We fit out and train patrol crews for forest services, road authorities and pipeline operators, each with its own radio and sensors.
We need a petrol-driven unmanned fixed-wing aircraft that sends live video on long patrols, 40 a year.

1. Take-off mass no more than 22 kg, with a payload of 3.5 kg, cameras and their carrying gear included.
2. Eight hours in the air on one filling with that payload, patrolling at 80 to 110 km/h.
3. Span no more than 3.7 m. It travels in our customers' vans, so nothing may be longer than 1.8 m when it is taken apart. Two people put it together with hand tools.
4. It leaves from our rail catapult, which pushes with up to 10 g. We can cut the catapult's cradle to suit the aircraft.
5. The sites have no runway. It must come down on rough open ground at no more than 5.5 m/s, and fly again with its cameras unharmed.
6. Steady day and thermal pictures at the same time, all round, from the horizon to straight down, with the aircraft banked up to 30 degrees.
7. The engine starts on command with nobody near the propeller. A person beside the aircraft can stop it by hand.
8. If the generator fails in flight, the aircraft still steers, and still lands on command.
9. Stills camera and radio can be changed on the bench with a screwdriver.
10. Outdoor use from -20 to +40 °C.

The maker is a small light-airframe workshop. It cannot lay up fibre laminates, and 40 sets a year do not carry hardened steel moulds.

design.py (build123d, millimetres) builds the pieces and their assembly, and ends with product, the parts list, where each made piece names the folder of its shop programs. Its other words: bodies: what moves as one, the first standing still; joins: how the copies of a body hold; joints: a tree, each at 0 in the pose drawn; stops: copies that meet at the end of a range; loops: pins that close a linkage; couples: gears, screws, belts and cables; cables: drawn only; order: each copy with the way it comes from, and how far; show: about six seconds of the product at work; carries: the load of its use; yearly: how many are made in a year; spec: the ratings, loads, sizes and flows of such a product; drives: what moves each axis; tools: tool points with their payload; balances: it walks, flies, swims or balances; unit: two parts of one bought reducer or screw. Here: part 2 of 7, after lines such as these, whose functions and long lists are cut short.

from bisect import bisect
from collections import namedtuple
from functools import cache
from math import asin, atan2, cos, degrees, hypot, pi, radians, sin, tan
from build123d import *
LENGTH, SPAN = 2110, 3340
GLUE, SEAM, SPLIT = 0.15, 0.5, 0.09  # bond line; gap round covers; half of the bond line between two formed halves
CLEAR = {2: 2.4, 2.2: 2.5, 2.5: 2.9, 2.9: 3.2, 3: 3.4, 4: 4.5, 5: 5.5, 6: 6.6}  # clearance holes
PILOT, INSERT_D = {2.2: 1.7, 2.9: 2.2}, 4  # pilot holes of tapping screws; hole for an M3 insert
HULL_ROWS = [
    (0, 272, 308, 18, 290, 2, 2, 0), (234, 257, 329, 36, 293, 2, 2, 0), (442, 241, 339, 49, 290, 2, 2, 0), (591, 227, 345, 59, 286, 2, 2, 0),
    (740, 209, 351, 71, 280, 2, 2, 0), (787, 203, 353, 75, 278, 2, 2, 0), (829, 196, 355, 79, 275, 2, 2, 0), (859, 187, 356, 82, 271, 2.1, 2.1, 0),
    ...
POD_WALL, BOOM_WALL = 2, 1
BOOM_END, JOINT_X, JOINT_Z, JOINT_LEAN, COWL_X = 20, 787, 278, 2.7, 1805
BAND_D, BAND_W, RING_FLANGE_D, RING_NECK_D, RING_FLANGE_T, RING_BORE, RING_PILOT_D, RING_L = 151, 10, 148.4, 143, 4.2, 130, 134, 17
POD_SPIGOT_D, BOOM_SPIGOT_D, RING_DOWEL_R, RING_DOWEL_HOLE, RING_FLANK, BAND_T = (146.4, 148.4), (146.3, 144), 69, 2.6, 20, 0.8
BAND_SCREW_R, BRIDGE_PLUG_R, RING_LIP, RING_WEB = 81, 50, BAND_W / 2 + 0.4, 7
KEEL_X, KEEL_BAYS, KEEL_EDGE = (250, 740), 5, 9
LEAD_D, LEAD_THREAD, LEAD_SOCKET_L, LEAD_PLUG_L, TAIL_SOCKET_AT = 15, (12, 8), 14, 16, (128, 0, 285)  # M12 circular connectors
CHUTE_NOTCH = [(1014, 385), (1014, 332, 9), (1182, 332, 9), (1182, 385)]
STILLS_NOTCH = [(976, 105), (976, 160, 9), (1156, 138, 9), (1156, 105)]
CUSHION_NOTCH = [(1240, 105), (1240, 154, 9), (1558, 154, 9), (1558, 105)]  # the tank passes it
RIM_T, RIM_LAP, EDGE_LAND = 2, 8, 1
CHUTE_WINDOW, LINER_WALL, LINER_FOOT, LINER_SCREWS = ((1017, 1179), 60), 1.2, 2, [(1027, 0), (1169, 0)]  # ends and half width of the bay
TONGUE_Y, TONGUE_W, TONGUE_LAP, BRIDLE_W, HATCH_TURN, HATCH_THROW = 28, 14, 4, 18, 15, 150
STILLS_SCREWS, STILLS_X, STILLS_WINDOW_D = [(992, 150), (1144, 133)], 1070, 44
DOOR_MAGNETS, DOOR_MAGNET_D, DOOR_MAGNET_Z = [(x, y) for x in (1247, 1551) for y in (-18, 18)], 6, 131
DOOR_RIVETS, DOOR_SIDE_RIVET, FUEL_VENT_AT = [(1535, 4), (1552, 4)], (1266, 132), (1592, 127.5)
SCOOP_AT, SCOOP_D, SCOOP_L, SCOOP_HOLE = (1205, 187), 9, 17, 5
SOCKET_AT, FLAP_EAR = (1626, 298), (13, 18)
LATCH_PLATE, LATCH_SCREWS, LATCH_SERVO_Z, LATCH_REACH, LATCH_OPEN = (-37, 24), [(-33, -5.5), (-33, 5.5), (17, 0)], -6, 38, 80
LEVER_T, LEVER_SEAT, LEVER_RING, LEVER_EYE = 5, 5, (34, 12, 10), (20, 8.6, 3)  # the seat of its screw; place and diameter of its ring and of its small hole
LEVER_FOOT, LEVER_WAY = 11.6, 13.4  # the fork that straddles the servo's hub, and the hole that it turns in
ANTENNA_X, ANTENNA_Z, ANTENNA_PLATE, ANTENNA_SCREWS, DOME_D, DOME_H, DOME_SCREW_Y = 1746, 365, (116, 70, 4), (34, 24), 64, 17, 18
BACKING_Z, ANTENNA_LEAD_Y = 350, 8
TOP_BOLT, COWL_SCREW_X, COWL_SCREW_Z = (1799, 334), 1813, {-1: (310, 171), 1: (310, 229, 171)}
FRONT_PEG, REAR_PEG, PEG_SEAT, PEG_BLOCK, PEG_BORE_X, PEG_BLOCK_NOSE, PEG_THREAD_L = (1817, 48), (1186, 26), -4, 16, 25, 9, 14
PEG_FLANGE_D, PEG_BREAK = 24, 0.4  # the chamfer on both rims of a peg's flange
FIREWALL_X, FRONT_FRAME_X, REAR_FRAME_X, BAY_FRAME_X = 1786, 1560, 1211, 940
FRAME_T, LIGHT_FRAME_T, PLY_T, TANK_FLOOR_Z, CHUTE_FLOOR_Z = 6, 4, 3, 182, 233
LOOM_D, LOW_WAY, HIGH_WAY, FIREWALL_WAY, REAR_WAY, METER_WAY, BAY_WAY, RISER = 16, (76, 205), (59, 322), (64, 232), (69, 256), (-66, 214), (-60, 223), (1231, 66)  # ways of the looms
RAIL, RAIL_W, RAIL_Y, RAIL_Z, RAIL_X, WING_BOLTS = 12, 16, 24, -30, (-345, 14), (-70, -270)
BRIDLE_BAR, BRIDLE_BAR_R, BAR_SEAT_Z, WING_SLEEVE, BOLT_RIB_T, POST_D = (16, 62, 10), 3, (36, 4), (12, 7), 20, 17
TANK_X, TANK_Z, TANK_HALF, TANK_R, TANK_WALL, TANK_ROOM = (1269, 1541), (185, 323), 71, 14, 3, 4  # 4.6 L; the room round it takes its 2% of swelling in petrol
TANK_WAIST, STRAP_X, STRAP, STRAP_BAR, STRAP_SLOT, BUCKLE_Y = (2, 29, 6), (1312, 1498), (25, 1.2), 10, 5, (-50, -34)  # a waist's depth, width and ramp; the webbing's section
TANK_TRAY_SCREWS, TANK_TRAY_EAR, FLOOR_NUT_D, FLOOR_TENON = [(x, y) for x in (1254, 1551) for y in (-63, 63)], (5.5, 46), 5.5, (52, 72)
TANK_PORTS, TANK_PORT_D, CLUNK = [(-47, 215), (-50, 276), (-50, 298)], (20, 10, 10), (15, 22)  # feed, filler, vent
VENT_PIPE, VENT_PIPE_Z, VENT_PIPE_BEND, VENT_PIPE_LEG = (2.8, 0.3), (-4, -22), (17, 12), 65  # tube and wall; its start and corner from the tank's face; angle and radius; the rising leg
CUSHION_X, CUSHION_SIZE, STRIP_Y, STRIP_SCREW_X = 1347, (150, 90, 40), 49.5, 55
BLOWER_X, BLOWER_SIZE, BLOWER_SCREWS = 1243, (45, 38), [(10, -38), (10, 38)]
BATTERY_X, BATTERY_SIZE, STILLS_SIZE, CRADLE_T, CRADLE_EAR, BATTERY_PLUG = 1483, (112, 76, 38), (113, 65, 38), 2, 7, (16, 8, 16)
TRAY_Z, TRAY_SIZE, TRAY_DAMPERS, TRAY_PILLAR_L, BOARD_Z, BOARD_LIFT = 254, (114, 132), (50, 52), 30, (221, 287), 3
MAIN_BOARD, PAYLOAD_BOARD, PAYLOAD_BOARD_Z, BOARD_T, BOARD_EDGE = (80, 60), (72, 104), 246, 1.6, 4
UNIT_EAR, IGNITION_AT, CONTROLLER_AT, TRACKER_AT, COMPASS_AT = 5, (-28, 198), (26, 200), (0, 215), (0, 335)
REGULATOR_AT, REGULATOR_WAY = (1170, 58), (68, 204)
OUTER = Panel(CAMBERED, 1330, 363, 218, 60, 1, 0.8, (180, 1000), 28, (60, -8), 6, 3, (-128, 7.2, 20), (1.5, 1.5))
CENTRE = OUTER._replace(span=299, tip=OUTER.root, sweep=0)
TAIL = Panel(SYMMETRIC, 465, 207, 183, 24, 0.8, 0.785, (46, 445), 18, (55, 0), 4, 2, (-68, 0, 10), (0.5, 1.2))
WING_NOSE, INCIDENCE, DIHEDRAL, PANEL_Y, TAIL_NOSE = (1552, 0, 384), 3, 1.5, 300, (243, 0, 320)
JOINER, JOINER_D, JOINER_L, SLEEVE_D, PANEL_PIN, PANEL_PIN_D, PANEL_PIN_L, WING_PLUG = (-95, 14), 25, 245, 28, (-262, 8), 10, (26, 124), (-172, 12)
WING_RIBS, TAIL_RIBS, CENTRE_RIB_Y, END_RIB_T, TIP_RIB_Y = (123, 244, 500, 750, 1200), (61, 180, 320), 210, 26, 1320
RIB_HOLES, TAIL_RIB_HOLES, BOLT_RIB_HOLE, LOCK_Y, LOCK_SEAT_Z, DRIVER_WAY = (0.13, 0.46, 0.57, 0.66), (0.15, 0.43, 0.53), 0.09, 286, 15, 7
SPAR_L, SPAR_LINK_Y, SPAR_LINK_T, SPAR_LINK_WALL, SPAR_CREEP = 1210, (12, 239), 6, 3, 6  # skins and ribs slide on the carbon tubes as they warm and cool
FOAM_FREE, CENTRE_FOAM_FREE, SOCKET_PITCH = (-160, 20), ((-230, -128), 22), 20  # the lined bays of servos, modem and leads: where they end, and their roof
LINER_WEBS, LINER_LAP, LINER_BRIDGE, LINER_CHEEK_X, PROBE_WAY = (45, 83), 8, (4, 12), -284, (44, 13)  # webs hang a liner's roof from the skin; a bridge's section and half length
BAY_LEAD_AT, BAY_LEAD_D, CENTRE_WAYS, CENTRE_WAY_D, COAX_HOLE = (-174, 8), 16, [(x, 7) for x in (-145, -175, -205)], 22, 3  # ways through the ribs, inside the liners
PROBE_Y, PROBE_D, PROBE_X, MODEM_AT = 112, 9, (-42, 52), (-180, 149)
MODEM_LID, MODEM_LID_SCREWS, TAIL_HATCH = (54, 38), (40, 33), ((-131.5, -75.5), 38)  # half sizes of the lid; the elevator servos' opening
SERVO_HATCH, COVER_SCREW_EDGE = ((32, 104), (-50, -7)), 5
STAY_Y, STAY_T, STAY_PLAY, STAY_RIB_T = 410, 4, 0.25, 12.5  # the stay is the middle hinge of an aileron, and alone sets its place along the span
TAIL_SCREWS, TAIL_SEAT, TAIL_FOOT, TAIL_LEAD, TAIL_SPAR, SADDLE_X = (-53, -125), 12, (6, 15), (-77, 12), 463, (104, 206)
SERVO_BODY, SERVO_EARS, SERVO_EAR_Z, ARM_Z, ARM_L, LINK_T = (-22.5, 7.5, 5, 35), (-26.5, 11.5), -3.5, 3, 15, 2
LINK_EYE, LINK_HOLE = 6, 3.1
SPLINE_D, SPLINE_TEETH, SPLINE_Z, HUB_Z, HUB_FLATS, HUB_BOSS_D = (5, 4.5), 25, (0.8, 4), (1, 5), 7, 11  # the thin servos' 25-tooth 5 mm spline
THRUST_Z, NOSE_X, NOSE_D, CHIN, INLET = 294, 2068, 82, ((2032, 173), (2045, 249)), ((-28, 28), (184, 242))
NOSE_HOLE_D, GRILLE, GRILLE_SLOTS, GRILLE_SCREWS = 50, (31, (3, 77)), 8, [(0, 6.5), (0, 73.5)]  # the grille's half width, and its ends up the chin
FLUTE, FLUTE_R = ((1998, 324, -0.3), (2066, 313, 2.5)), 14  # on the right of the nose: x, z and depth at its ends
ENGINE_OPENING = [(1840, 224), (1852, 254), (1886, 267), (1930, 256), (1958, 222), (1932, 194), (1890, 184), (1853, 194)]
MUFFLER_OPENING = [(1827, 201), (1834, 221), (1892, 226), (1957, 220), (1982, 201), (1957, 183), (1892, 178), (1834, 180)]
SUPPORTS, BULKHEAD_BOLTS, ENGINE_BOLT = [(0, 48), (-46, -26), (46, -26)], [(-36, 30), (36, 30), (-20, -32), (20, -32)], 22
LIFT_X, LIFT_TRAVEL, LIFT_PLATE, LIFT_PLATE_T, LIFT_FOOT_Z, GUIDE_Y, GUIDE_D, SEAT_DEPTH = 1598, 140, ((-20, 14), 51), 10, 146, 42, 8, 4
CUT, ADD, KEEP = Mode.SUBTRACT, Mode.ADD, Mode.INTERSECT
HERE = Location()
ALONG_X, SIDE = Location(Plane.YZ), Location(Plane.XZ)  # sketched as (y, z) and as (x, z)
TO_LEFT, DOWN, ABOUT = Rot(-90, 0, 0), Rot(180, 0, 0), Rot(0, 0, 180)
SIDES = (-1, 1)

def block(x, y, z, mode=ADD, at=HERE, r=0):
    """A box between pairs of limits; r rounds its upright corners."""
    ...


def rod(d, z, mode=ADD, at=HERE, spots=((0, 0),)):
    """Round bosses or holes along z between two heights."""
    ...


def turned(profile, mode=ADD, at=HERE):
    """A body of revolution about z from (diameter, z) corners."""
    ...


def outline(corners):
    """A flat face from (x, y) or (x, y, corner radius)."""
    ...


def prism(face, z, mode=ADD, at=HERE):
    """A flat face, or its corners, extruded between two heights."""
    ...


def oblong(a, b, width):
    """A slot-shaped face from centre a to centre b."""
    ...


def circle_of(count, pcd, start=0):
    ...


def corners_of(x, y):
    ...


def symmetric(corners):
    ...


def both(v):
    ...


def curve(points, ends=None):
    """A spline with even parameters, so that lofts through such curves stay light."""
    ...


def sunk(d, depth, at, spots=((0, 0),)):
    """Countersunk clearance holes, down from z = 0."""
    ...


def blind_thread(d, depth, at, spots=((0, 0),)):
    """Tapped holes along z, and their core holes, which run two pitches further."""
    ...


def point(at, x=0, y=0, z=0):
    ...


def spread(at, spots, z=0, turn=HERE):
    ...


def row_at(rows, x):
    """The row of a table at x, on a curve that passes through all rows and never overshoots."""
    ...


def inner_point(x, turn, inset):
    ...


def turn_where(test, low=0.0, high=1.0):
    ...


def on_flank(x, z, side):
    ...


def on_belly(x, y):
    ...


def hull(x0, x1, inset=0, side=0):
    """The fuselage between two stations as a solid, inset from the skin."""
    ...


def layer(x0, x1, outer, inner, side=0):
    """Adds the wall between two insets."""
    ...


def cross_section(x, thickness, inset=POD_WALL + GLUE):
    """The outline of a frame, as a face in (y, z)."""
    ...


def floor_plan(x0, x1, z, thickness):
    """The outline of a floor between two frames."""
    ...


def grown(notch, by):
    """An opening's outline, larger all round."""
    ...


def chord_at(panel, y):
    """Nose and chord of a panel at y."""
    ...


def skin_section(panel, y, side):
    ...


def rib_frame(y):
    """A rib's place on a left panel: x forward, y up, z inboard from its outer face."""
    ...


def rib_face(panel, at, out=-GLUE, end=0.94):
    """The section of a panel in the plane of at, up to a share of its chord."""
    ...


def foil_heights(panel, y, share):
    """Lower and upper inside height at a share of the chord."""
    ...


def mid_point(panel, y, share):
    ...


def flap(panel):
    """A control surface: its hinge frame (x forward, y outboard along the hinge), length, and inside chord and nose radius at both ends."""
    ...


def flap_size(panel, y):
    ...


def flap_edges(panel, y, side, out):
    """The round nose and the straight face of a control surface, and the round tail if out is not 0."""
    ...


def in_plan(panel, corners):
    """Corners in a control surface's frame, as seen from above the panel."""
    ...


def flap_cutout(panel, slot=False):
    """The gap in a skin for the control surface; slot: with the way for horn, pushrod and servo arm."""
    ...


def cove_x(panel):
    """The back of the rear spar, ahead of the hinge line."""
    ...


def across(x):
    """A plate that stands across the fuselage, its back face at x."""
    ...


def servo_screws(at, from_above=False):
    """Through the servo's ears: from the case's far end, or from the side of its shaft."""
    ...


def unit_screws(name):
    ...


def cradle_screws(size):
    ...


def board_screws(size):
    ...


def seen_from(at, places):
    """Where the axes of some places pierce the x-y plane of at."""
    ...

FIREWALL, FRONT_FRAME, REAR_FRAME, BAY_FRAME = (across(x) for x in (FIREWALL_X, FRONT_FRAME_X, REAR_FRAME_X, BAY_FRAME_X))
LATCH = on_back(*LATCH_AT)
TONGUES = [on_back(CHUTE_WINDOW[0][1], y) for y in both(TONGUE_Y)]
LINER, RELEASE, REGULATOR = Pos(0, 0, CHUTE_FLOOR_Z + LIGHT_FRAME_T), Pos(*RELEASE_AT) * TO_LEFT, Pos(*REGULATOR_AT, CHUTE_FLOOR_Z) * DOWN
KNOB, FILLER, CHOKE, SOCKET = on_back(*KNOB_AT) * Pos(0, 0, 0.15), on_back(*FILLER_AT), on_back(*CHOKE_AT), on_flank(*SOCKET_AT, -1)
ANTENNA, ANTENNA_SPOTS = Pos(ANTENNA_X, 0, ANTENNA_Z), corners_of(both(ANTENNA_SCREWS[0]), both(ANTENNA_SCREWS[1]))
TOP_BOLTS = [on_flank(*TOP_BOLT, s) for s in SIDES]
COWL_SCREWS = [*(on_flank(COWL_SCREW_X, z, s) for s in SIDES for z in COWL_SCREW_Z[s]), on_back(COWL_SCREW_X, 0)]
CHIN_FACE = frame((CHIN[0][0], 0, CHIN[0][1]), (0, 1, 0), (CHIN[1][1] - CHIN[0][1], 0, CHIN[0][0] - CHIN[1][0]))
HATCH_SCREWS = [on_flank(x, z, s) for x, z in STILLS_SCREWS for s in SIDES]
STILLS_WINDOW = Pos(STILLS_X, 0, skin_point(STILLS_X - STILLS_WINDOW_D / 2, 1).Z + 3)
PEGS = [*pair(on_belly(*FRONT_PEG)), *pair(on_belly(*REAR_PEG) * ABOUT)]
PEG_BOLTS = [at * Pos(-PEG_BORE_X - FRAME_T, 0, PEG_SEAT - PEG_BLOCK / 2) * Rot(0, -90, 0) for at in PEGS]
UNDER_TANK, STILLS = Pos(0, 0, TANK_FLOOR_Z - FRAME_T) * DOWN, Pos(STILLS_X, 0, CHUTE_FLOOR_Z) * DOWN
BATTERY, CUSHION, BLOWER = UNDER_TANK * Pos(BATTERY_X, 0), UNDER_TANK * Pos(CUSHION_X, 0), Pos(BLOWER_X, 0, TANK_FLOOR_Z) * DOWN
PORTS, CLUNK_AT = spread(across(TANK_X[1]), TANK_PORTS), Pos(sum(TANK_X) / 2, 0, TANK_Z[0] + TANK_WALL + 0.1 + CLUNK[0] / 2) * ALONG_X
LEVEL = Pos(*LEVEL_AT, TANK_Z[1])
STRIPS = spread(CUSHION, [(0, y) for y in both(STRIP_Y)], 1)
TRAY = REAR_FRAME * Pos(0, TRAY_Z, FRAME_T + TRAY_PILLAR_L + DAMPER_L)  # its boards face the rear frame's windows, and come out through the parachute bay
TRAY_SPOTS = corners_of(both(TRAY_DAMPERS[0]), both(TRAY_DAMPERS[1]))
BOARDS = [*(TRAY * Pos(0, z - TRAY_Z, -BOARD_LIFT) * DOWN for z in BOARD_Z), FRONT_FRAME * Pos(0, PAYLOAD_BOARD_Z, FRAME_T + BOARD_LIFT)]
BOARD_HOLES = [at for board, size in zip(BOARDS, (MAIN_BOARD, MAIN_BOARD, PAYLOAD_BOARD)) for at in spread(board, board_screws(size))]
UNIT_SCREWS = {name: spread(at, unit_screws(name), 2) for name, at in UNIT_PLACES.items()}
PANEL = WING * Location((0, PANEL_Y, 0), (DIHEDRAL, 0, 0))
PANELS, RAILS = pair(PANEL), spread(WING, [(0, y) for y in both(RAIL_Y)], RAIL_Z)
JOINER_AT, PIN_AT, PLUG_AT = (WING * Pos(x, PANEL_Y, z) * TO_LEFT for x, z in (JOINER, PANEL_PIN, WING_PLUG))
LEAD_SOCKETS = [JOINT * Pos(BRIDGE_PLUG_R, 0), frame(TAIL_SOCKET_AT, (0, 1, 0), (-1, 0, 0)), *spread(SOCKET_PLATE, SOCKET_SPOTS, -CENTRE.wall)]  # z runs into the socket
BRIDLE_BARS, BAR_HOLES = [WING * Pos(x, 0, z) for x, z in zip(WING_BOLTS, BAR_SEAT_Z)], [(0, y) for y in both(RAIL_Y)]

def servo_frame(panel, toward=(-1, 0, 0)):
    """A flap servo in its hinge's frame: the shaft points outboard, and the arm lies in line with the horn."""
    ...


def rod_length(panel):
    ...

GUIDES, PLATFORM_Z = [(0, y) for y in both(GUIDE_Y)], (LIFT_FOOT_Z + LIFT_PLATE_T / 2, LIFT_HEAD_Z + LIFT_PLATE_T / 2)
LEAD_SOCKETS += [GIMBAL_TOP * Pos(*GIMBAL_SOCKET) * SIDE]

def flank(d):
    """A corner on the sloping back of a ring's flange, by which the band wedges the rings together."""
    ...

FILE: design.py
def joint_ring(spigot, face):
    """Flange and neck for the band, and a conical spigot that is bonded into the shell."""
    with BuildPart() as ring:
        turned([*face, (RING_FLANGE_D, 0), flank(RING_FLANGE_D), flank(RING_NECK_D), (RING_NECK_D, RING_LIP), (spigot[0], RING_LIP),
                (spigot[1], RING_L), (RING_NECK_D - 2, RING_L), (RING_NECK_D - 2, RING_WEB), (RING_BORE, RING_WEB)])
        rod(RING_DOWEL_HOLE, (0, RING_WEB), CUT, spots=[(RING_DOWEL_R, 0)])
    return ring.part


def make_pod_ring():
    return joint_ring(POD_SPIGOT_D, [(RING_BORE, -2), (RING_PILOT_D - 1, -2), (RING_PILOT_D - 0.1, -1.5), (RING_PILOT_D - 0.1, 0)])


def make_boom_ring():
    return joint_ring(BOOM_SPIGOT_D, [(RING_BORE, 2.5), (RING_PILOT_D, 2.5), (RING_PILOT_D, 0)])


def make_plug_bridge():
    with BuildPart() as bridge:
        rod(RING_BORE - 0.2, (0, PLY_T))
        block((-RING_BORE, BRIDGE_PLUG_R - 14), both(RING_BORE), (0, PLY_T), CUT)
        rod(LEAD_D + 0.2, (0, PLY_T), CUT, spots=[(BRIDGE_PLUG_R, 0)])
    return bridge.part


def make_boom_keel():
    """An open web under both seams of the boom: it sets their height, and is the land that they are bonded on"""
    (x0, x1), bay = KEEL_X, (KEEL_X[1] - KEEL_X[0] - KEEL_EDGE) / KEEL_BAYS
    height = lambda x, turn: inner_point(x, turn, BOOM_WALL + GLUE).Z
    top, low = (curve([(x0 + (x1 - x0) * k / 15, height(x0 + (x1 - x0) * k / 15, turn)) for k in range(16)]) for turn in (0, 1))
    with BuildPart() as keel:
        prism(Face(Wire([low, Edge.make_line(low @ 1, top @ 1), top.reversed(), Edge.make_line(top @ 0, low @ 0)])), (0, LIGHT_FRAME_T))
        for k in range(KEEL_BAYS):
            a, b = x0 + KEEL_EDGE + k * bay, x0 + (k + 1) * bay
            prism([(x, height(x, turn) + (2 * turn - 1) * KEEL_EDGE, 16) for x, turn in ((a, 1), (b, 1), (b, 0), (a, 0))], (0, LIGHT_FRAME_T), CUT)
    return keel.part


def make_tail_cap():
    _, low, high, r, *_ = row_at(HULL_ROWS, BOOM_END)
    with BuildPart() as cap:
        Sphere(r)
        Sphere(r - 2.5, mode=CUT)
        block(both(r), both(r), (-r, 0), CUT)
        rod(2 * (r - BOOM_WALL) - 0.4, (-8, 0))
        rod(2 * r - 5, (-8, 0), CUT)
    return cap.part


def make_tail_saddle():
    top = TAIL_NOSE[2] - TAIL_SEAT
    spots = [(TAIL_NOSE[0] + x, 0) for x in TAIL_SCREWS]
    with BuildPart() as saddle:
        add(hull(*SADDLE_X, BOOM_WALL + GLUE))
        block((0, 300), both(50), (top - 14, top), KEEP)
        block((spots[1][0] + 10, spots[0][0] - 10), both(18), (top - 14, top), CUT, r=5)
        rod(5, (top - 14, top), CUT, spots=spots)
        block(both(LEAD_D / 2 + 3), (-LEAD_D / 2 - 3, LEAD_D / 2 + 3), (0, LEAD_SOCKET_L), at=LEAD_SOCKETS[1], r=3)
        rod(LEAD_D + 0.3, (0, LEAD_SOCKET_L), CUT, LEAD_SOCKETS[1])
    return saddle.part


def cover(notch):
    """Adds the piece of skin that fills an opening."""
    layer(notch[0][0] - 10, notch[-1][0] + 10, 0, POD_WALL)
    prism(grown(notch, -SEAM), both(120), KEEP, SIDE)


def rim(notch, window):
    """Adds the ledge that is bonded behind an opening."""
    layer(notch[0][0] - 14, notch[-1][0] + 14, POD_WALL + 0.2, POD_WALL + 0.2 + RIM_T)
    prism(grown(notch, RIM_LAP), both(120), KEEP, SIDE)
    block(*window, (100, 400), CUT, r=10)


def blunt(notch, by, inset=0):
    """Where the belly is shallow, the sides and corners of a cover or ledge would run out to a feather: they are cut back to an upright land"""
    (x0, out), (_, z0, r), (x1, z1, _), _ = grown(notch, by)
    x0, x1 = x0 - EDGE_LAND / 2, x1 + EDGE_LAND / 2
    foot = outline([(x0, out), (x0, z0 - EDGE_LAND, r), (x1, z1 - EDGE_LAND, r), (x1, out)]).edges().sort_by(Axis.Y)[-3:]
    half = lambda p: inner_point(p.X, turn_where(lambda t: inner_point(p.X, t, inset).Z > p.Y), inset).Y
    sides = [[curve([(p.X, s * half(p)) for p in (edge @ (k / 8) for k in range(9))]) for edge in foot] for s in SIDES]
    ends = [Edge.make_line(*(Wire(side).vertices().sort_by(Axis.X)[k] for side in sides)) for k in (0, -1)]
    prism(Face(Wire([*sides[0], *sides[1], *ends])), (100, 400), KEEP)


def make_parachute_hatch():
    """A loose lid: two tongues hook under the rim in front and the latch holds it behind, so the pilot chute throws it right off"""
    front, under = CHUTE_NOTCH[-1][0], -POD_WALL - RIM_T - 0.5
    with BuildPart() as hatch:
        cover(CHUTE_NOTCH)
        for at in TONGUES:
            prism([(-13, -1), (-1, -1), (-1, under), (TONGUE_LAP, under - 1.3), (TONGUE_LAP, under - 2.7), (-6, under - 2.7)], both(TONGUE_W / 2), at=at * SIDE)
        block((LATCH_REACH - 8, LATCH_REACH + 2), both(7), (-1, 2.1), at=LATCH, r=2)  # striker under the latch
        block((front - 11, front + 5), both(BRIDLE_W / 2), (CHUTE_NOTCH[1][1], 400), CUT, r=3)  # the bridle slips out of this notch
    return hatch.part


def make_parachute_rim():
    ends, half = CHUTE_WINDOW
    with BuildPart() as ledge:
        rim(CHUTE_NOTCH, (ends, both(half)))
    return ledge.part


def chute_bay(less, z, mode):
    """The plan of the parachute bay, smaller all round, from a height upward."""
    (x0, x1), half = CHUTE_WINDOW
    block((x0 + less, x1 - less), both(half - less), (z, 400), mode, r=10 - less)


def make_parachute_liner():
    """Smooth straight walls, a little narrower than the rim's window; it lifts out to reach the avionics"""
    ((x0, x1), half), floor = CHUTE_WINDOW, LINER.position.Z
    with BuildPart() as liner:
        add(hull(x0 - 5, x1 + 5, POD_WALL + RIM_T + 0.6))
        chute_bay(0.3, floor, KEEP)
        chute_bay(0.3 + LINER_WALL, floor + LINER_FOOT, CUT)
        block((x0 + 18, x1 - 18), both(half - 7), (0, LINER_FOOT), CUT, LINER, r=8)
        rod(CLEAR[3], (0, LINER_FOOT), CUT, LINER, LINER_SCREWS)
        for at in TONGUES:
            block(both(5), both(TONGUE_W / 2 + 1.5), (-10, 0), CUT, at)
    return liner.part


def make_stills_hatch():
    with BuildPart() as hatch:
        cover(STILLS_NOTCH)
        blunt(STILLS_NOTCH, -SEAM)
        rod(STILLS_WINDOW_D + 10, (-2.5, 3), at=STILLS_WINDOW)
        with BuildPart():  # the window's seat stands on the sloping skin all round
            rod(STILLS_WINDOW_D + 10, (-12, 0), at=STILLS_WINDOW)
            add(hull(STILLS_X - STILLS_WINDOW_D, STILLS_X + STILLS_WINDOW_D, POD_WALL / 2), mode=KEEP)
        rod(STILLS_WINDOW_D + 6.4, (0, 4), CUT, STILLS_WINDOW)
        rod(STILLS_WINDOW_D, (-12, 0), CUT, STILLS_WINDOW)
        for at in HATCH_SCREWS:
            rod(CLEAR[2.2], (-4, 1), CUT, at)
    return hatch.part


def make_stills_rim():
    with BuildPart() as ledge:
        rim(STILLS_NOTCH, ((STILLS_SCREWS[0][0] + 10, STILLS_SCREWS[1][0] - 10), both(47)))
        blunt(STILLS_NOTCH, RIM_LAP, POD_WALL + 0.2)
        for at in HATCH_SCREWS:
            rod(7, (-9, -3), at=at)
            rod(PILOT[2.2], (-9, 0), CUT, at)
    return ledge.part


def make_cushion_door():
    with BuildPart() as door:
        cover(CUSHION_NOTCH)
        rod(DOOR_MAGNET_D + 5, (DOOR_MAGNET_Z - 4, DOOR_MAGNET_Z), spots=DOOR_MAGNETS)
        rod(DOOR_MAGNET_D + 0.3, (DOOR_MAGNET_Z - 3, DOOR_MAGNET_Z), CUT, spots=DOOR_MAGNETS)
        for at in (*(on_belly(*spot) for spot in DOOR_RIVETS), *(on_flank(*DOOR_SIDE_RIVET, s) for s in SIDES)):  # rivet heads
            turned([(0, -1), (4.6, -1), (4.6, 0.4), (3, 1.5), (0, 1.7)], at=at)
    return door.part


def make_magnet_bridge():
    x = DOOR_MAGNETS[0][0]
    with BuildPart() as bridge:
        add(hull(CUSHION_NOTCH[1][0] + CUSHION_NOTCH[2][0] - FRONT_FRAME_X + GLUE, x + 5, POD_WALL + GLUE))
        block((0, LENGTH), both(32), (100, DOOR_MAGNET_Z + 4.2), KEEP)
        rod(DOOR_MAGNET_D + 6.4, (DOOR_MAGNET_Z - 8, DOOR_MAGNET_Z), CUT, spots=DOOR_MAGNETS[:2])
        rod(DOOR_MAGNET_D + 0.3, (DOOR_MAGNET_Z, DOOR_MAGNET_Z + 3), CUT, spots=DOOR_MAGNETS[:2])
    return bridge.part


def cowl_body(inset):
    """The nose behind the chin's plane, and the barrel round the generator."""
    rear, front = (point(on_flank(x, z, -1), z=FLUTE_R - deep) for x, z, deep in FLUTE)
    with BuildPart() as body:
        add(hull(COWL_X + SEAM - 3 * inset, NOSE_X + 4 + inset, inset))
        block(both(100), both(300), (-inset, 100), CUT, CHIN_FACE)
        turned([(0, -40), (NOSE_D - 2 * inset, -40), (NOSE_D - 2 * inset, -3 - inset), (NOSE_D - 6 - 2 * inset, -inset), (0, -inset)], at=across(NOSE_X) * Pos(0, THRUST_Z))
        rod(2 * (FLUTE_R + inset), (-20, (front - rear).length + 20), CUT, Location(Plane(rear, z_dir=front - rear)))
    return body.part


def make_cowling():
    outside, inside = cowl_body(0), cowl_body(POD_WALL)
    with BuildPart() as cowl:
        add(outside)
        add(inside, mode=CUT)
        rod(NOSE_HOLE_D, (-10, 5), CUT, across(NOSE_X) * Pos(0, THRUST_Z))
        block(*INLET, (CHIN[0][0] - 6, NOSE_X), CUT, ALONG_X, r=8)
        for opening, y in ((ENGINE_OPENING, (30, 120)), (MUFFLER_OPENING, (-120, -30))):
            prism(Face(Wire([Edge.make_spline(opening, periodic=True)])), y, CUT, SIDE)
        for at in COWL_SCREWS:
            rod(CLEAR[3], (-4, 1), CUT, at)
        for at in PEGS[:2]:
            rod(PEG_BLOCK + 0.5, (-6, 2), CUT, at)
        rod(8, (-8, -1), at=CHOKE)
        rod(4.2, (-8, 1), CUT, CHOKE)
        rod(6, (-6, -1), at=CHIN_FACE, spots=GRILLE_SCREWS)
        rod(PILOT[2.2], (-6, 0), CUT, CHIN_FACE, GRILLE_SCREWS)
    return cowl.part


def make_inlet_grille():
    half, ends = GRILLE
    low, high = GRILLE_SCREWS[0][1] + 4, GRILLE_SCREWS[1][1] - 4
    pitch = (high - low) / GRILLE_SLOTS
    with BuildPart() as grille:
        block(both(half), ends, (0, 1), r=9)
        for k in range(GRILLE_SLOTS):
            prism(oblong(*((x, low + (k + 0.5) * pitch) for x in both(INLET[0][1] - pitch / 2)), pitch - 1.4), (0, 1), CUT)
        rod(CLEAR[2.2], (0, 1), CUT, spots=GRILLE_SCREWS)
    return grille.part


def make_cowling_ring():
    x0, x1, inset = FIREWALL_X + FRAME_T, COWL_SCREW_X + 8, POD_WALL + GLUE
    with BuildPart() as ring:
        layer(x0, x1, inset, inset + 2.5)
        prism(cross_section(x0, 0, inset + 1) - cross_section(x0, 0, inset + 8), (0, 2), at=across(x0))
        for at, d in [*((at, 4) for at in COWL_SCREWS), *((at, 5) for at in TOP_BOLTS)]:
            rod(d + 5, (-10, -3), at=at)
            rod(d, (-10, 0), CUT, at)
        for at in PEGS[:2]:
            block((-PEG_BORE_X - 1, 20), both(PEG_BLOCK / 2 + 0.3), (PEG_SEAT - PEG_BLOCK - 1, 2), CUT, at)
        block((x0 - 1, x1 + 1), both(PEGS[1].position.Y - 3), (100, PEGS[1].position.Z + 8), CUT)
    return ring.part


def make_peg_block():
    with BuildPart() as bar:
        block((-PEG_BORE_X, PEG_BLOCK_NOSE), both(PEG_BLOCK / 2), (PEG_SEAT - PEG_BLOCK, PEG_SEAT))
        rod(5, (PEG_SEAT - PEG_BLOCK, PEG_SEAT), CUT)
        blind_thread(5, PEG_THREAD_L, Pos(-PEG_BORE_X, 0, PEG_SEAT - PEG_BLOCK / 2) * ALONG_X)
    return bar.part


def make_peg_saddle():
    """Spreads the catapult's push from the rear pegs into the belly"""
    inset, half, top = POD_WALL + GLUE, PEG_BLOCK / 2 + GLUE, PEG_SEAT - PEG_BLOCK - GLUE
    with BuildPart() as saddle:
        layer(REAR_PEG[0] - PEG_BLOCK_NOSE - 8, REAR_FRAME_X, inset, inset + 3)
        block((0, LENGTH), both(REAR_PEG[1] + 24), (100, TANK_FLOOR_Z), KEEP)
        for at in PEGS[2:]:
            block((-PEG_BORE_X, PEG_BLOCK_NOSE + 3), both(half + 3), (top - 4, PEG_SEAT), at=at)
            block((-PEG_BORE_X - 1, PEG_BLOCK_NOSE + GLUE), both(half), (top, PEG_SEAT + GLUE), CUT, at)
            rod(PEG_BLOCK + 0.3, (PEG_SEAT, 0), CUT, at)
    return saddle.part


def make_launch_peg():
    with BuildPart() as peg:
        turned([(CLEAR[5], PEG_SEAT), (PEG_BLOCK - 1, PEG_SEAT), (PEG_BLOCK, PEG_SEAT + 0.5), (PEG_BLOCK, 0.8), (PEG_FLANGE_D - 2 * PEG_BREAK, 0.8), (PEG_FLANGE_D, 0.8 + PEG_BREAK),
                (PEG_FLANGE_D, 3 - PEG_BREAK), (PEG_FLANGE_D - 2 * PEG_BREAK, 3), (17, 4), (17, 10), (15, 11), (9, 11), (9, 5), (CLEAR[5], 5)])
    return peg.part


def make_cup_washer():
    with BuildPart() as washer:
        turned([(CLEAR[4], 0), (15, 0), (15, 0.8), (10, 2.4), (8, 2.4), (8, 1), (CLEAR[4], 1)])
    return washer.part


def make_cable_clip():
    with BuildPart() as clip:
        block(both(4), both(3), (-10, 0), r=1)
        rod(9, both(4), at=Pos(0, 4, -9) * ALONG_X)
        rod(6, both(4), CUT, Pos(0, 4.5, -9) * ALONG_X)
        block(both(4), (4.5, 10), (-10.1, -7.9), CUT)  # a finished lead is pressed in through this slit
        rod(PILOT[2.9], (-10, 0), CUT)
    return clip.part


def make_latch_plate():
    with BuildPart() as plate:
        block(LATCH_PLATE, both(11), (0, 2), r=3)
        rod(LEVER_WAY, (0, 2), CUT)
        rod(CLEAR[2.9], (0, 2), CUT, spots=LATCH_SCREWS)
    return plate.part

def make_latch_bracket():
    low, half, rear, front = LATCH_SERVO_Z + SERVO_EAR_Z, 8.5, LATCH_SCREWS[0][0] - 4, LATCH_SCREWS[-1][0] + 2.6
    with BuildPart() as bracket:
        block((rear, front), both(half), (low, -POD_WALL - 0.8), r=2)
        block((rear, SERVO_EARS[0] - 3.3), both(half), (low - 2.5, low), r=2)
        block((SERVO_EARS[1] + 3.2, front), both(4), (low - 2.5, low))
        servo_window((low, 0))
        rod(LEVER_WAY + 0.2, (LATCH_SERVO_Z, 0), CUT)
        rod(PILOT[2.9], (low - 2.5, 0), CUT, spots=LATCH_SCREWS)
    return bracket.part


def make_latch_lever():
    """A plate on edge, drawn from the side: its foot is forked over two flats of the servo's hub, and it arches over the plate's front screw."""
    (low, web), foot, fork, arch, under = (LATCH_SERVO_Z + z for z in HUB_Z), LEVER_FOOT / 2, HUB_FLATS / 2 + 0.1, LATCH_SCREWS[-1][0], 2.4
    with BuildPart() as lever:
        prism([(-12, under), (-foot, under, 1), (-foot, low), (-fork, low), (-fork, web), (fork, web), (fork, low), (foot, low), (foot, under, 1),
               (arch - 5.5, under), (arch - 4, 5.2, 1.5), (arch + 4, 5.2, 1.5), (arch + 5.5, under), (LATCH_REACH, under), (LATCH_REACH, 8), (28, 8, 2), (24, 12, 2), (16, 12, 2),
               (10, 7.6, 4), (5, 7, 2), (3, LEVER_SEAT), (-12, LEVER_SEAT, 1.5)], (0, LEVER_T))
        rod(LEVER_RING[2], (0, LEVER_T), spots=[LEVER_RING[:2]])
        rod(LEVER_RING[2] / 2, (0, LEVER_T), CUT, spots=[LEVER_RING[:2]])
        rod(LEVER_EYE[2], (0, LEVER_T), CUT, spots=[LEVER_EYE[:2]])
        rod(CLEAR[2], (web, LEVER_SEAT), CUT, Pos(0, 0, LEVER_T / 2) * TO_LEFT)
    return lever.part


def make_antenna_plate():
    length, width, t = ANTENNA_PLATE
    with BuildPart() as plate:
        rod(length, (0, t))
        block(both(length), both(width / 2), (0, t), KEEP)
        fillet(plate.edges().filter_by(Axis.Z).filter_by(lambda e: abs(e.center().Y) > 1), 14)
        sunk(3, t, Pos(0, 0, t), ANTENNA_SPOTS)
        rod(CLEAR[3], (0, t), CUT, spots=[(0, y) for y in both(DOME_SCREW_Y)])
        rod(8, (0, t), CUT, spots=[(0, ANTENNA_LEAD_Y)])
    return plate.part


def make_antenna_backing():
    x, y = ANTENNA_SCREWS
    with BuildPart() as backing:
        add(hull(ANTENNA_X - x - 10, ANTENNA_X + x + 10, POD_WALL + GLUE))
        block((ANTENNA_X - x - 5, ANTENNA_X + x + 5), both(y + 6), (BACKING_Z, ANTENNA_Z), KEEP, r=5)
        block((ANTENNA_X - x + 6, ANTENNA_X + x - 6), both(y - 4), (BACKING_Z, ANTENNA_Z), CUT, r=5)
        rod(4, (BACKING_Z, ANTENNA_Z), CUT, Pos(ANTENNA_X, 0), ANTENNA_SPOTS)
    return backing.part


def make_air_scoop():
    """Leads ram air to the boards."""
    with BuildPart() as scoop:
        Sphere(SCOOP_D / 2)
        rod(SCOOP_D, (0, SCOOP_L), at=ALONG_X)
        block(both(SCOOP_L), both(SCOOP_D), (-SCOOP_D, 0), CUT)
        block((0, SCOOP_L), both(SCOOP_HOLE / 2), (0.8, 2.7), CUT)
        rod(SCOOP_HOLE - 0.2, (0, 2.4), CUT)
    return scoop.part


def make_socket_flap():
    with BuildPart() as rubber:
        prism([(-14, 18, 9), (8, 18), (11, 23, 2), (17, 23, 3), (18, 15, 3), (16, 12), (16, -31, 9), (-5, -32, 3), (-18, -44, 2), (-29, -36, 2), (-16, -18, 4)], (0, 2))
        rod(3, (0, 2), CUT, spots=[FLAP_EAR])
    return rubber.part


# ---------------------------------------------------------------- Frames, floors and tank
def rail_holes(x):
    """Cuts the ways of the wing rails through the frame at x."""
    for at in RAILS:
        y, z = seen_from(across(x + FRAME_T / 2), [at * Pos(0, 0, -RAIL / 2) * ALONG_X])[0]
        block((y - RAIL_W / 2 - 0.1, y + RAIL_W / 2 + 0.1), (z - RAIL / 2 - 0.3, z + RAIL / 2 + 0.3), (0, FRAME_T), CUT)


def make_firewall():
    with BuildPart() as wall:
        prism(cross_section(FIREWALL_X, FRAME_T), (0, FRAME_T))
        rod(CLEAR[5], (0, FRAME_T), CUT, spots=[(y, THRUST_Z + z) for y, z in BULKHEAD_BOLTS] + seen_from(FIREWALL, PEG_BOLTS[:2]))
        rod(INSERT_D, (0, FRAME_T), CUT, spots=seen_from(FIREWALL, UNIT_SCREWS["Ignition unit"] + UNIT_SCREWS["Generator controller"]))
        rod(LOOM_D, (0, FRAME_T), CUT, spots=symmetric([FIREWALL_WAY]))
    return wall.part


def make_front_frame():
    with BuildPart() as wall:
        prism(cross_section(FRONT_FRAME_X, FRAME_T), (0, FRAME_T))
        rail_holes(FRONT_FRAME_X)
        block(both(22), (PAYLOAD_BOARD_Z - 55, PAYLOAD_BOARD_Z + 75), (0, FRAME_T), CUT, r=12)
        for spot, d in zip(TANK_PORTS, TANK_PORT_D):
            rod(d + 5, (0, FRAME_T), CUT, spots=[spot])
        rod(LOOM_D, (0, FRAME_T), CUT, spots=symmetric([LOW_WAY, HIGH_WAY]))
        for s in SIDES:  # mortises of the tank floor
            block((s * (FLOOR_TENON[0] - GLUE), s * (FLOOR_TENON[1] + GLUE)), (TANK_FLOOR_Z - GLUE, TANK_FLOOR_Z + LIGHT_FRAME_T + GLUE), (0, FRAME_T), CUT)
        rod(CLEAR[3], (0, FRAME_T), CUT, spots=corners_of(both(GUIDE_Y), PLATFORM_Z))
        rod(INSERT_D, (0, FRAME_T), CUT, spots=seen_from(FRONT_FRAME, BOARD_HOLES[8:]))
    return wall.part


def make_rear_frame():
    with BuildPart() as wall:
        prism(cross_section(REAR_FRAME_X, FRAME_T), (0, FRAME_T))
        rail_holes(REAR_FRAME_X)
        for z in ((TANK_FLOOR_Z + 6, CHUTE_FLOOR_Z - 8), (CHUTE_FLOOR_Z + 9, BOARD_Z[1] + MAIN_BOARD[1] / 2)):
            block(both(MAIN_BOARD[0] / 2 + 2), z, (0, FRAME_T), CUT, r=5)
        rod(LOOM_D, (0, FRAME_T), CUT, spots=[*symmetric([REAR_WAY]), METER_WAY, REGULATOR_WAY])
        rod(CLEAR[3], (0, FRAME_T), CUT, spots=[(y, TRAY_Z + z) for y, z in TRAY_SPOTS])
        rod(CLEAR[5], (0, FRAME_T), CUT, spots=seen_from(REAR_FRAME, PEG_BOLTS[2:]))
    return wall.part


def make_bay_frame():
    with BuildPart() as wall:
        prism(cross_section(BAY_FRAME_X, LIGHT_FRAME_T), (0, LIGHT_FRAME_T))
        block(both(48), (CHUTE_FLOOR_Z + 14, COMPASS_AT[1] - 22), (0, LIGHT_FRAME_T), CUT, r=14)
        rod(LOOM_D - 2, (0, LIGHT_FRAME_T), CUT, spots=[BAY_WAY])
        rod(INSERT_D, (0, LIGHT_FRAME_T), CUT, spots=seen_from(BAY_FRAME, UNIT_SCREWS["Tracker"] + UNIT_SCREWS["Compass"]))
    return wall.part


def tank_section(x, less):
    (low, high), half = TANK_Z, TANK_HALF - less
    return across(x) * outline([(a * half, z, TANK_R - less) for a, z in ((-1, low + less), (1, low + less), (1, high - less), (-1, high - less))])


def make_tank_floor():
    """The tank and its fittings rise through the window, and its tray is screwed under both ends of it"""
    (x0, x1), ports = TANK_X, [y for y, _ in TANK_PORTS]
    with BuildPart() as floor:
        prism(floor_plan(REAR_FRAME_X + FRAME_T, FRONT_FRAME_X, TANK_FLOOR_Z, LIGHT_FRAME_T), (0, LIGHT_FRAME_T))
        for s in SIDES:
            block((FRONT_FRAME_X, FRONT_FRAME_X + FRAME_T), [s * y for y in FLOOR_TENON], (0, LIGHT_FRAME_T))
        block((x0 - TANK_ROOM, x1 + TANK_ROOM), both(TANK_HALF + TANK_ROOM), (0, LIGHT_FRAME_T), CUT, r=TANK_R)
        block((x1 - 10, FRONT_FRAME_X - 3), (min(ports) - 6, max(ports) + 6), (0, LIGHT_FRAME_T), CUT, r=3)
        rod(LOOM_D, (0, LIGHT_FRAME_T), CUT, spots=[(RISER[0], y) for y in both(RISER[1])])
        rod(FLOOR_NUT_D, (0, LIGHT_FRAME_T), CUT, spots=TANK_TRAY_SCREWS)
        rod(INSERT_D, (0, LIGHT_FRAME_T), CUT, spots=seen_from(HERE, spread(BLOWER, BLOWER_SCREWS)))
    return floor.part


def make_tank_tray():
    """Carries the tank above, and battery and cushion below; four screws let it down through the cushion's door"""
    (rear, _), *_, (front, _) = TANK_TRAY_SCREWS
    (edge, inner), (width, t), waist = TANK_TRAY_EAR, STRAP, TANK_HALF - TANK_WAIST[0]
    screws = [*spread(BATTERY, cradle_screws(BATTERY_SIZE)), *(at * Pos(x, 0) for at in STRIPS for x in both(STRIP_SCREW_X))]
    with BuildPart() as tray:
        block((rear - edge, front + edge), both(waist), (0, FRAME_T), r=5)
        for x in ((rear - 20, TANK_X[0]), (TANK_X[1] + 2, front + 20)):  # it passes the blower and the magnet bridge
            block(x, both(inner), (0, FRAME_T), CUT, r=5)
        block((CUSHION_X - 10, CUSHION_X + 60), both(30), (0, FRAME_T), CUT, r=12)  # it is shut over the battery
        for x, s in corners_of(STRAP_X, SIDES):
            prism(oblong(*((x + v, s * (waist - STRAP_BAR - STRAP_SLOT / 2)) for v in both(width / 2)), STRAP_SLOT), (0, FRAME_T), CUT)
        rod(CLEAR[4], (0, FRAME_T), CUT, spots=TANK_TRAY_SCREWS)
        rod(INSERT_D, (0, FRAME_T), CUT, spots=seen_from(HERE, screws))
    return tray.part


def make_parachute_floor():
    with BuildPart() as floor:
        prism(floor_plan(BAY_FRAME_X + LIGHT_FRAME_T, REAR_FRAME_X, CHUTE_FLOOR_Z, LIGHT_FRAME_T), (0, LIGHT_FRAME_T))
        rod(40, (0, LIGHT_FRAME_T), CUT, spots=[(BAY_FRAME_X + 36, 0)])
        rod(INSERT_D, (0, LIGHT_FRAME_T), CUT, spots=seen_from(HERE, spread(STILLS, cradle_screws(STILLS_SIZE)) + spread(REGULATOR, unit_screws("Servo regulator"))) + LINER_SCREWS)
    return floor.part


def make_avionics_tray():
    with BuildPart() as tray:
        block(both(TRAY_SIZE[0] / 2), both(TRAY_SIZE[1] / 2), (0, PLY_T), r=8)
        rod(36, (0, PLY_T), CUT, spots=seen_from(TRAY, BOARDS[:2]))
        rod(CLEAR[3], (0, PLY_T), CUT, spots=TRAY_SPOTS)
        rod(INSERT_D, (0, PLY_T), CUT, spots=seen_from(TRAY, BOARD_HOLES[:8]))
    return tray.part


def make_wing_rail():
    with BuildPart() as rail:
        block(RAIL_X, both(RAIL_W / 2), (-RAIL, 0))
        rod(6, (-RAIL, 0), CUT, spots=[(x, 0) for x in WING_BOLTS])
    return rail.part


def wing_sleeve(seat):
    """Takes a wing screw's clamping force from the bridle bar to the rail; the screw floats by half a millimetre in it."""
    with BuildPart() as sleeve:
        rod(WING_SLEEVE[0], (RAIL_Z - seat, 0))
        rod(WING_SLEEVE[1], (RAIL_Z - seat, 0), CUT)
    return sleeve.part


def make_long_wing_sleeve():
    return wing_sleeve(BAR_SEAT_Z[0])


def make_wing_sleeve():
    return wing_sleeve(BAR_SEAT_Z[1])


def make_bridle_bar():
    """The parachute's hard point: a leg of the bridle is looped round its middle, and two wing screws hold it"""
    width, length, high = BRIDLE_BAR
    with BuildPart() as bar:
        prism(rectangle(both(width / 2), (0, high), BRIDLE_BAR_R), both(length / 2), at=SIDE)
        rod(WING_SLEEVE[1], (0, high), CUT, spots=BAR_HOLES)
    return bar.part


def tank_body(less):
    """The tank; straps and pads lie in its two waists, which also stiffen its sides."""
    depth, width, ramp = TANK_WAIST
    waists = [(x + s * (width / 2 + run + 0.16 * less), step) for x in STRAP_X for s, run, step in ((-1, ramp, 0), (-1, 0, depth), (1, 0, depth), (1, ramp, 0))]
    with BuildPart() as body:
        loft([tank_section(x, step + less) for x, step in ((TANK_X[0] + less, 0), *waists, (TANK_X[1] - less, 0))], ruled=True)
        ends = body.faces().sort_by(Axis.X)
        fillet(ends[0].edges() + ends[-1].edges(), 10 - less)
    return body.part


def make_fuel_tank():
    outside, inside = tank_body(0), tank_body(TANK_WALL)
    with BuildPart() as tank:
        add(outside)
        add(inside, mode=CUT)
        for at, d in zip(PORTS, TANK_PORT_D):
            rod(d, (-TANK_WALL - 1, 1), CUT, at)
        rod(TANK_PORT_D[1], (-TANK_WALL - 1, 1), CUT, LEVEL)
    return tank.part


def make_vent_pipe():
    """Soldered into the vent's fitting, it rises to the tank's roof, so that the tank fills to the top"""
    (d, wall), (start, corner), (angle, radius) = VENT_PIPE, VENT_PIPE_Z, VENT_PIPE_BEND
    mouth = (VENT_PIPE_LEG * sin(radians(angle)), corner - VENT_PIPE_LEG * cos(radians(angle)))
    with BuildPart() as pipe:
        with BuildLine(Plane.YZ):
            FilletPolyline((0, start), (0, corner), mouth, radius=radius)
        with BuildSketch(Plane.XY.offset(start)):
            Circle(d / 2)
            Circle(d / 2 - wall, mode=CUT)
        sweep()
    return pipe.part


def cradle(size, window=0):
    """A shoe that screws a box against a floor."""
    x, y, z = size[0] / 2 + 0.3, size[1] / 2 + 0.3, size[2]
    with BuildPart() as shoe:
        block(both(x + CRADLE_T), both(y + CRADLE_T), (0, z + CRADLE_T), r=3)
        for a, b in cradle_screws(size):
            block((a - 6, a + 6), (b - 5.5, b + 5.5), (0, 3), r=2)
        block(both(x), both(y), (0, z), CUT)
        block(both(x - 30), both(y + 3), (0, z - 8), CUT)
        block(both(x + 3), both(y - 12), (0, z - 8), CUT)
        rod(window or y, (z, z + CRADLE_T), CUT)
        rod(CLEAR[3], (0, 3), CUT, spots=cradle_screws(size))
    return shoe.part


def make_battery_cradle():
    return cradle(BATTERY_SIZE)


def make_stills_cradle():
    return cradle(STILLS_SIZE, 58)


def make_clamp_strip():
    with BuildPart() as strip:
        block(both(CUSHION_SIZE[0] / 2 - 4), both(4), (0, 2), r=3)
        rod(CLEAR[3], (0, 2), CUT, spots=[(x, 0) for x in both(STRIP_SCREW_X)])
    return strip.part


def bare_board(size):
    with BuildPart() as board:
        block(both(size[0] / 2), both(size[1] / 2), (0, BOARD_T), r=3)
        rod(3.2, (0, BOARD_T), CUT, spots=board_screws(size))
    return board.part


def make_power_board():
    return bare_board(MAIN_BOARD)


def make_autopilot_board():
    return bare_board(MAIN_BOARD)


def make_payload_board():
    return bare_board(PAYLOAD_BOARD)


# ---------------------------------------------------------------- Wing and tail
def round_face(x, y, d):
    return Face(Wire.make_circle(d / 2, Plane((x, y, 0))))


def rectangle(x, y, r):
    return outline([(x[0], y[0], r), (x[1], y[0], r), (x[1], y[1], r), (x[0], y[1], r)])


def mirrored(faces):
    return [f.mirror(Plane.XZ) for f in faces]


def centre_openings(side):
    """What is routed out of the centre section's upper (1) or lower (-1) skin."""
    front, rear = WING_BOLTS
    if side > 0:
        well = rectangle([rear + v for v in both(BRIDLE_BAR[0] / 2 + 4)], both(BRIDLE_BAR[1] / 2 + 1), 2)
        return [well, *(round_face(front, y, WING_SLEEVE[0] + 0.6) for y in both(RAIL_Y)), *(round_face(PANEL_PIN[0], y, 8) for y in both(LOCK_Y))]
    lid = rectangle(*([middle + v for v in both(half + SEAM)] for middle, half in zip(MODEM_AT, MODEM_LID[::-1])), 5)
    sockets = oblong(*((WING_PLUG[0] + v, 0) for v in both(SOCKET_PITCH)), LEAD_D + 2)
    return [lid, sockets, *(round_face(x, y, POST_D + 0.6) for x, y in corners_of(WING_BOLTS, both(RAIL_Y)))]


def panel_openings(hand, side):
    """The same for the right (-1) or left (1) outer panel."""
    (x0, x1), (y0, y1) = SERVO_HATCH
    nose = chord_at(OUTER, PROBE_Y)[0]
    faces = [outline(flap_cutout(OUTER, side < 0))]
    faces += [outline(in_plan(OUTER, [(x0, y0, 5), (x1, y0, 5), (x1, y1, 5), (x0, y1, 5)]))] * (side < 0)
    faces += [oblong((nose + 8, PROBE_Y), (nose - 1, PROBE_Y), PROBE_D + 0.6)] * (hand < 0)
    return faces if hand > 0 else mirrored(faces)


def tail_foot(x, play=0):
    """The plan of a foot by which the tailplane stands on its saddle."""
    return rectangle([x + v for v in both(TAIL_FOOT[0] + play)], both(TAIL_FOOT[1] + play), 2 + play)


def tail_openings(side):
    half = [outline(flap_cutout(TAIL, side < 0))]
    middle = [round_face(x, 0, 9.6) for x in TAIL_SCREWS] if side > 0 else [tail_foot(TAIL_SCREWS[0], 0.5), rectangle(TAIL_HATCH[0], both(TAIL_HATCH[1]), 4)]
    return half + mirrored(half) + middle


def panel_section(panel, y, side):
    """A skin's section at y, on either side of the root."""
    return Pos(0, y - abs(y), 0) * skin_section(panel, abs(y), side)


def panel_skin(panel, ys, side, openings):
    with BuildPart() as skin:
        add(Solid.make_loft([panel_section(panel, y, side) for y in ys], ruled=True))
        block(both(SPAN), both(SPAN), (-side * 10, side * SPLIT), CUT)
        for opening in openings:
            prism(opening, both(60), CUT)
    return skin.part


def make_centre_upper_skin():
    return panel_skin(CENTRE, both(CENTRE.span - SPLIT), 1, centre_openings(1))


def make_centre_lower_skin():
    return panel_skin(CENTRE, both(CENTRE.span - SPLIT), -1, centre_openings(-1))


def make_right_upper_skin():
    return panel_skin(OUTER, (-OUTER.span, 0), 1, panel_openings(-1, 1))


def make_right_lower_skin():
    return panel_skin(OUTER, (-OUTER.span, 0), -1, panel_openings(-1, -1))


def make_left_upper_skin():
    return panel_skin(OUTER, (0, OUTER.span), 1, panel_openings(1, 1))


def make_left_lower_skin():
    return panel_skin(OUTER, (0, OUTER.span), -1, panel_openings(1, -1))


def make_tail_upper_skin():
    return panel_skin(TAIL, (SPLIT - TAIL.span, 0, TAIL.span - SPLIT), 1, tail_openings(1))


def make_tail_lower_skin():
    return panel_skin(TAIL, (SPLIT - TAIL.span, 0, TAIL.span - SPLIT), -1, tail_openings(-1))


def flap_ends(panel):
    return panel.gaps[0] + LINK_T, flap(panel).length - panel.gaps[1]


def stay_slot():
    """The slot in an aileron's nose for its middle hinge."""
    return rectangle((4.5, 14), [STAY_Y + v for v in both(STAY_T / 2 + 1)], 1.6)


def flap_skin(panel, side):
    """Half of a control surface; turned over, the upper half of the left one is the lower half of the right one."""
    sections = []
    for y in (flap_ends(panel)[0] + SPLIT, flap_ends(panel)[1]):
        outer, inner = flap_edges(panel, y, side, panel.wall), flap_edges(panel, y, side, 0)
        sections.append(Wire([*outer, Edge.make_line(outer[-1] @ 1, inner[-1] @ 1), *inner, Edge.make_line(inner[0] @ 0, outer[0] @ 0)]))
    with BuildPart() as skin:
        add(Solid.make_loft(sections, ruled=True))
        block(both(SPAN), both(SPAN), both(SPLIT), CUT)
        if panel is OUTER:
            prism(stay_slot(), both(20), CUT)
    return skin.part


def make_aileron_skin_a():
    return flap_skin(OUTER, 1)


def make_aileron_skin_b():
    return flap_skin(OUTER, -1)


def make_elevator_skin_a():
    return flap_skin(TAIL, 1)


def make_elevator_skin_b():
    return flap_skin(TAIL, -1)


def flap_rib_y(panel):
    return flap_ends(panel)[0] + PLY_T, flap_ends(panel)[1], STAY_Y + STAY_RIB_T / 2


def flap_rib(panel, y, t=PLY_T, pour=False):
    """pour: with the hole that the foam runs through."""
    c, r = flap_size(panel, y)
    r, end = r - GLUE, 1.1
    with BuildPart() as rib:
        with BuildSketch():
            with BuildLine():
                CenterArc((0, 0), r, 0, 360)
                CenterArc((-c * (1 - (end + GLUE) / (r + GLUE)), 0), end, 0, 360)
            make_hull()
            Circle(panel.tube / 2 + 0.05, mode=CUT)
        extrude(amount=t)
        if pour:
            rod(panel.tube - 1, (0, t), CUT, spots=[(-2 * panel.tube, 0)])
    return rib.part


def make_aileron_root_rib():
    return flap_rib(OUTER, flap_rib_y(OUTER)[0])


def make_aileron_tip_rib():
    return flap_rib(OUTER, flap_rib_y(OUTER)[1], pour=True)


def make_aileron_middle_rib():
    """A fork round the stay: it holds the aileron endwise, and keeps the foam off the hinge"""
    blank = flap_rib(OUTER, flap_rib_y(OUTER)[2], STAY_RIB_T, pour=True)
    with BuildPart() as fork:
        add(blank)
        block((-OUTER.tube, 20), both(20), [STAY_RIB_T / 2 + v for v in both(STAY_T / 2 + STAY_PLAY)], CUT)
    return fork.part


def make_hinge_stay():
    web = cove_x(OUTER) - 0.1
    with BuildPart() as stay:
        rod(OUTER.tube + 4.4, both(STAY_T / 2), at=SIDE)
        block((0, web), both(STAY_T / 2), both(2))
        block((web - 1.4, web), both(12), both(6))
        rod(OUTER.tube + 0.4, both(STAY_T), CUT, SIDE)
    return stay.part


def make_elevator_root_rib():
    return flap_rib(TAIL, flap_rib_y(TAIL)[0])


def make_elevator_tip_rib():
    return flap_rib(TAIL, flap_rib_y(TAIL)[1], pour=True)


def horn(panel):
    c, r = flap_size(panel, 0)
    tail = 0.4 * c
    with BuildPart() as plate:
        rod(2 * r, (0, LINK_T))
        prism([(0, 0.9 * r), (-tail, 0.55 * r, 1), (-tail, -0.7 * r, 1), (-0.6 * tail, -r - 1), (-2.5, -panel.horn - 2), (3, -panel.horn), (0, -0.5 * r)], (0, LINK_T))
        rod(7, (0, LINK_T), spots=[(0, -panel.horn)])
        rod(panel.tube + 0.1, (0, LINK_T), CUT)
        rod(2, (0, LINK_T), CUT, spots=[(0, -panel.horn)])
    return plate.part


def make_aileron_horn():
    return horn(OUTER)


def make_elevator_horn():
    return horn(TAIL)


def pushrod(length):
    with BuildPart() as link:
        block((0, length), both(1.3), (0, LINK_T))
        rod(LINK_EYE, (0, LINK_T), spots=[(0, 0), (length, 0)])
        rod(LINK_HOLE, (0, LINK_T), CUT, spots=[(0, 0), (length, 0)])
    return link.part


def make_aileron_pushrod():
    return pushrod(rod_length(OUTER))


def make_elevator_pushrod():
    return pushrod(rod_length(TAIL))


def spline(z, play=0, mode=ADD):
    """The teeth of a servo's output shaft."""
    tips, roots = (circle_of(SPLINE_TEETH, d + play, start) for d, start in zip(SPLINE_D, (0, 180 / SPLINE_TEETH)))
    prism([corner for tooth in zip(tips, roots) for corner in tooth], z, mode)


def servo_window(z, at=HERE):
    """Cuts the room for a servo's case and the pilot holes for its ears."""
    x0, x1, half, _ = SERVO_BODY
    block((x0 - 0.2, x1 + 0.2), both(half + 0.2), z, CUT, at)
    rod(PILOT[2.2], z, CUT, at, [(x, 0) for x in SERVO_EARS])


def hinge_rib_frames(panel):
    """The ribs at both ends of a control surface, square to its hinge."""
    return [flap(panel).at * rib_frame(y) for y in (0, flap(panel).length + FRAME_T)]


def rib(panel, at, t, tubes=(), holes=(), servo=False, pin=False, driver=False, bay=False):
    """A rib in its own plane. tubes: (place on the panel, diameter) of what passes through it; holes: lightening holes, as shares of the chord."""
    y, back = at.position.Y, at.inverse()
    with BuildPart() as plate:
        prism(rib_face(panel, at), (0, t))
        if panel.flap[0] + 1 < y < panel.flap[1] and panel is not CENTRE:
            web = [max(tuple(point(back * flap(panel).at, cove_x(panel) + PLY_T + 0.05, y - panel.flap[0] + d, z))[:2] for d in (-t - 1, 1)) for z in both(40)]
            prism([*web, (-500, web[1][1]), (-500, web[0][1])], (0, t), CUT)
        for place, d in tubes:
            rod(d, (0, t), CUT, spots=seen_from(at * Pos(0, 0, t / 2), [place]))
        for share in holes:
            low, high = foil_heights(panel, y, share)
            rod(round(high - low - 9), (0, t), CUT, spots=[tuple(point(back, *mid_point(panel, y, share)))[:2]])
        if servo:
            servo_window((0, t), Pos(*panel.servo) * ABOUT)
        if pin:
            rod(panel.pin + 0.1, (0, t), CUT)
        if driver:  # a long driver reaches the servo's screws from the root, and its lead passes here
            prism(oblong(*seen_from(at, servo_screws(flap(panel).at * servo_frame(panel))), DRIVER_WAY), (0, t), CUT)
        if bay:  # it stands in the servo's bay: a way for the leads, and a notch for the liner's bridge
            lead, (x, z) = seen_from(at, [spanwise(*BAY_LEAD_AT), spanwise(FOAM_FREE[0] - LINER_BRIDGE[0] / 2, FOAM_FREE[1])])
            rod(BAY_LEAD_D, (0, t), CUT, spots=[lead])
            block([x + side for side in both(LINER_BRIDGE[0] / 2 + 1.5)], (z, 60), (0, t), CUT)
    return plate.part


def spanwise(x, z):
    return Pos(x, 0, z) * TO_LEFT


def spar_way(panel, play=0.2):
    x, z, d = panel.spar
    return spanwise(x, z), d + play


def plugged(at, d):
    """The way of a joiner, pin or plug through an outer panel, which rises against it."""
    return PANEL.inverse() * at, d + 0.3


def make_root_rib():
    return rib(OUTER, rib_frame(FRAME_T), FRAME_T, [spar_way(OUTER), plugged(JOINER_AT, JOINER_D), plugged(PIN_AT, PANEL_PIN_D), plugged(PLUG_AT, 12)], RIB_HOLES[:1], driver=True)


def make_pin_rib():
    return rib(OUTER, rib_frame(WING_RIBS[0]), PLY_T, [spar_way(OUTER), plugged(JOINER_AT, JOINER_D), plugged(PIN_AT, PANEL_PIN_D)], RIB_HOLES[:1], driver=True, bay=True)


def link_ways(y):
    """Where spar and joiner pass a link, and their holes."""
    places, sizes = zip(spar_way(OUTER), plugged(JOINER_AT, JOINER_D))
    return seen_from(rib_frame(y - SPAR_LINK_T / 2), places), sizes


def link_plate(y, out=0, mode=ADD, at=HERE):
    (spots, sizes), wall, z = link_ways(y), 2 * (SPAR_LINK_WALL + out), (-out, SPAR_LINK_T + out)
    prism(oblong(*spots, sizes[0] + wall), z, mode, at)
    rod(sizes[1] + wall, z, mode, at, spots[1:])


def spar_link(y):
    """Bonded round spar and joiner; a pair of them hands the panel's bending from one tube to the other"""
    with BuildPart() as link:
        link_plate(y)
        for spot, d in zip(*link_ways(y)):
            rod(d, (0, SPAR_LINK_T), CUT, spots=[spot])
    return link.part
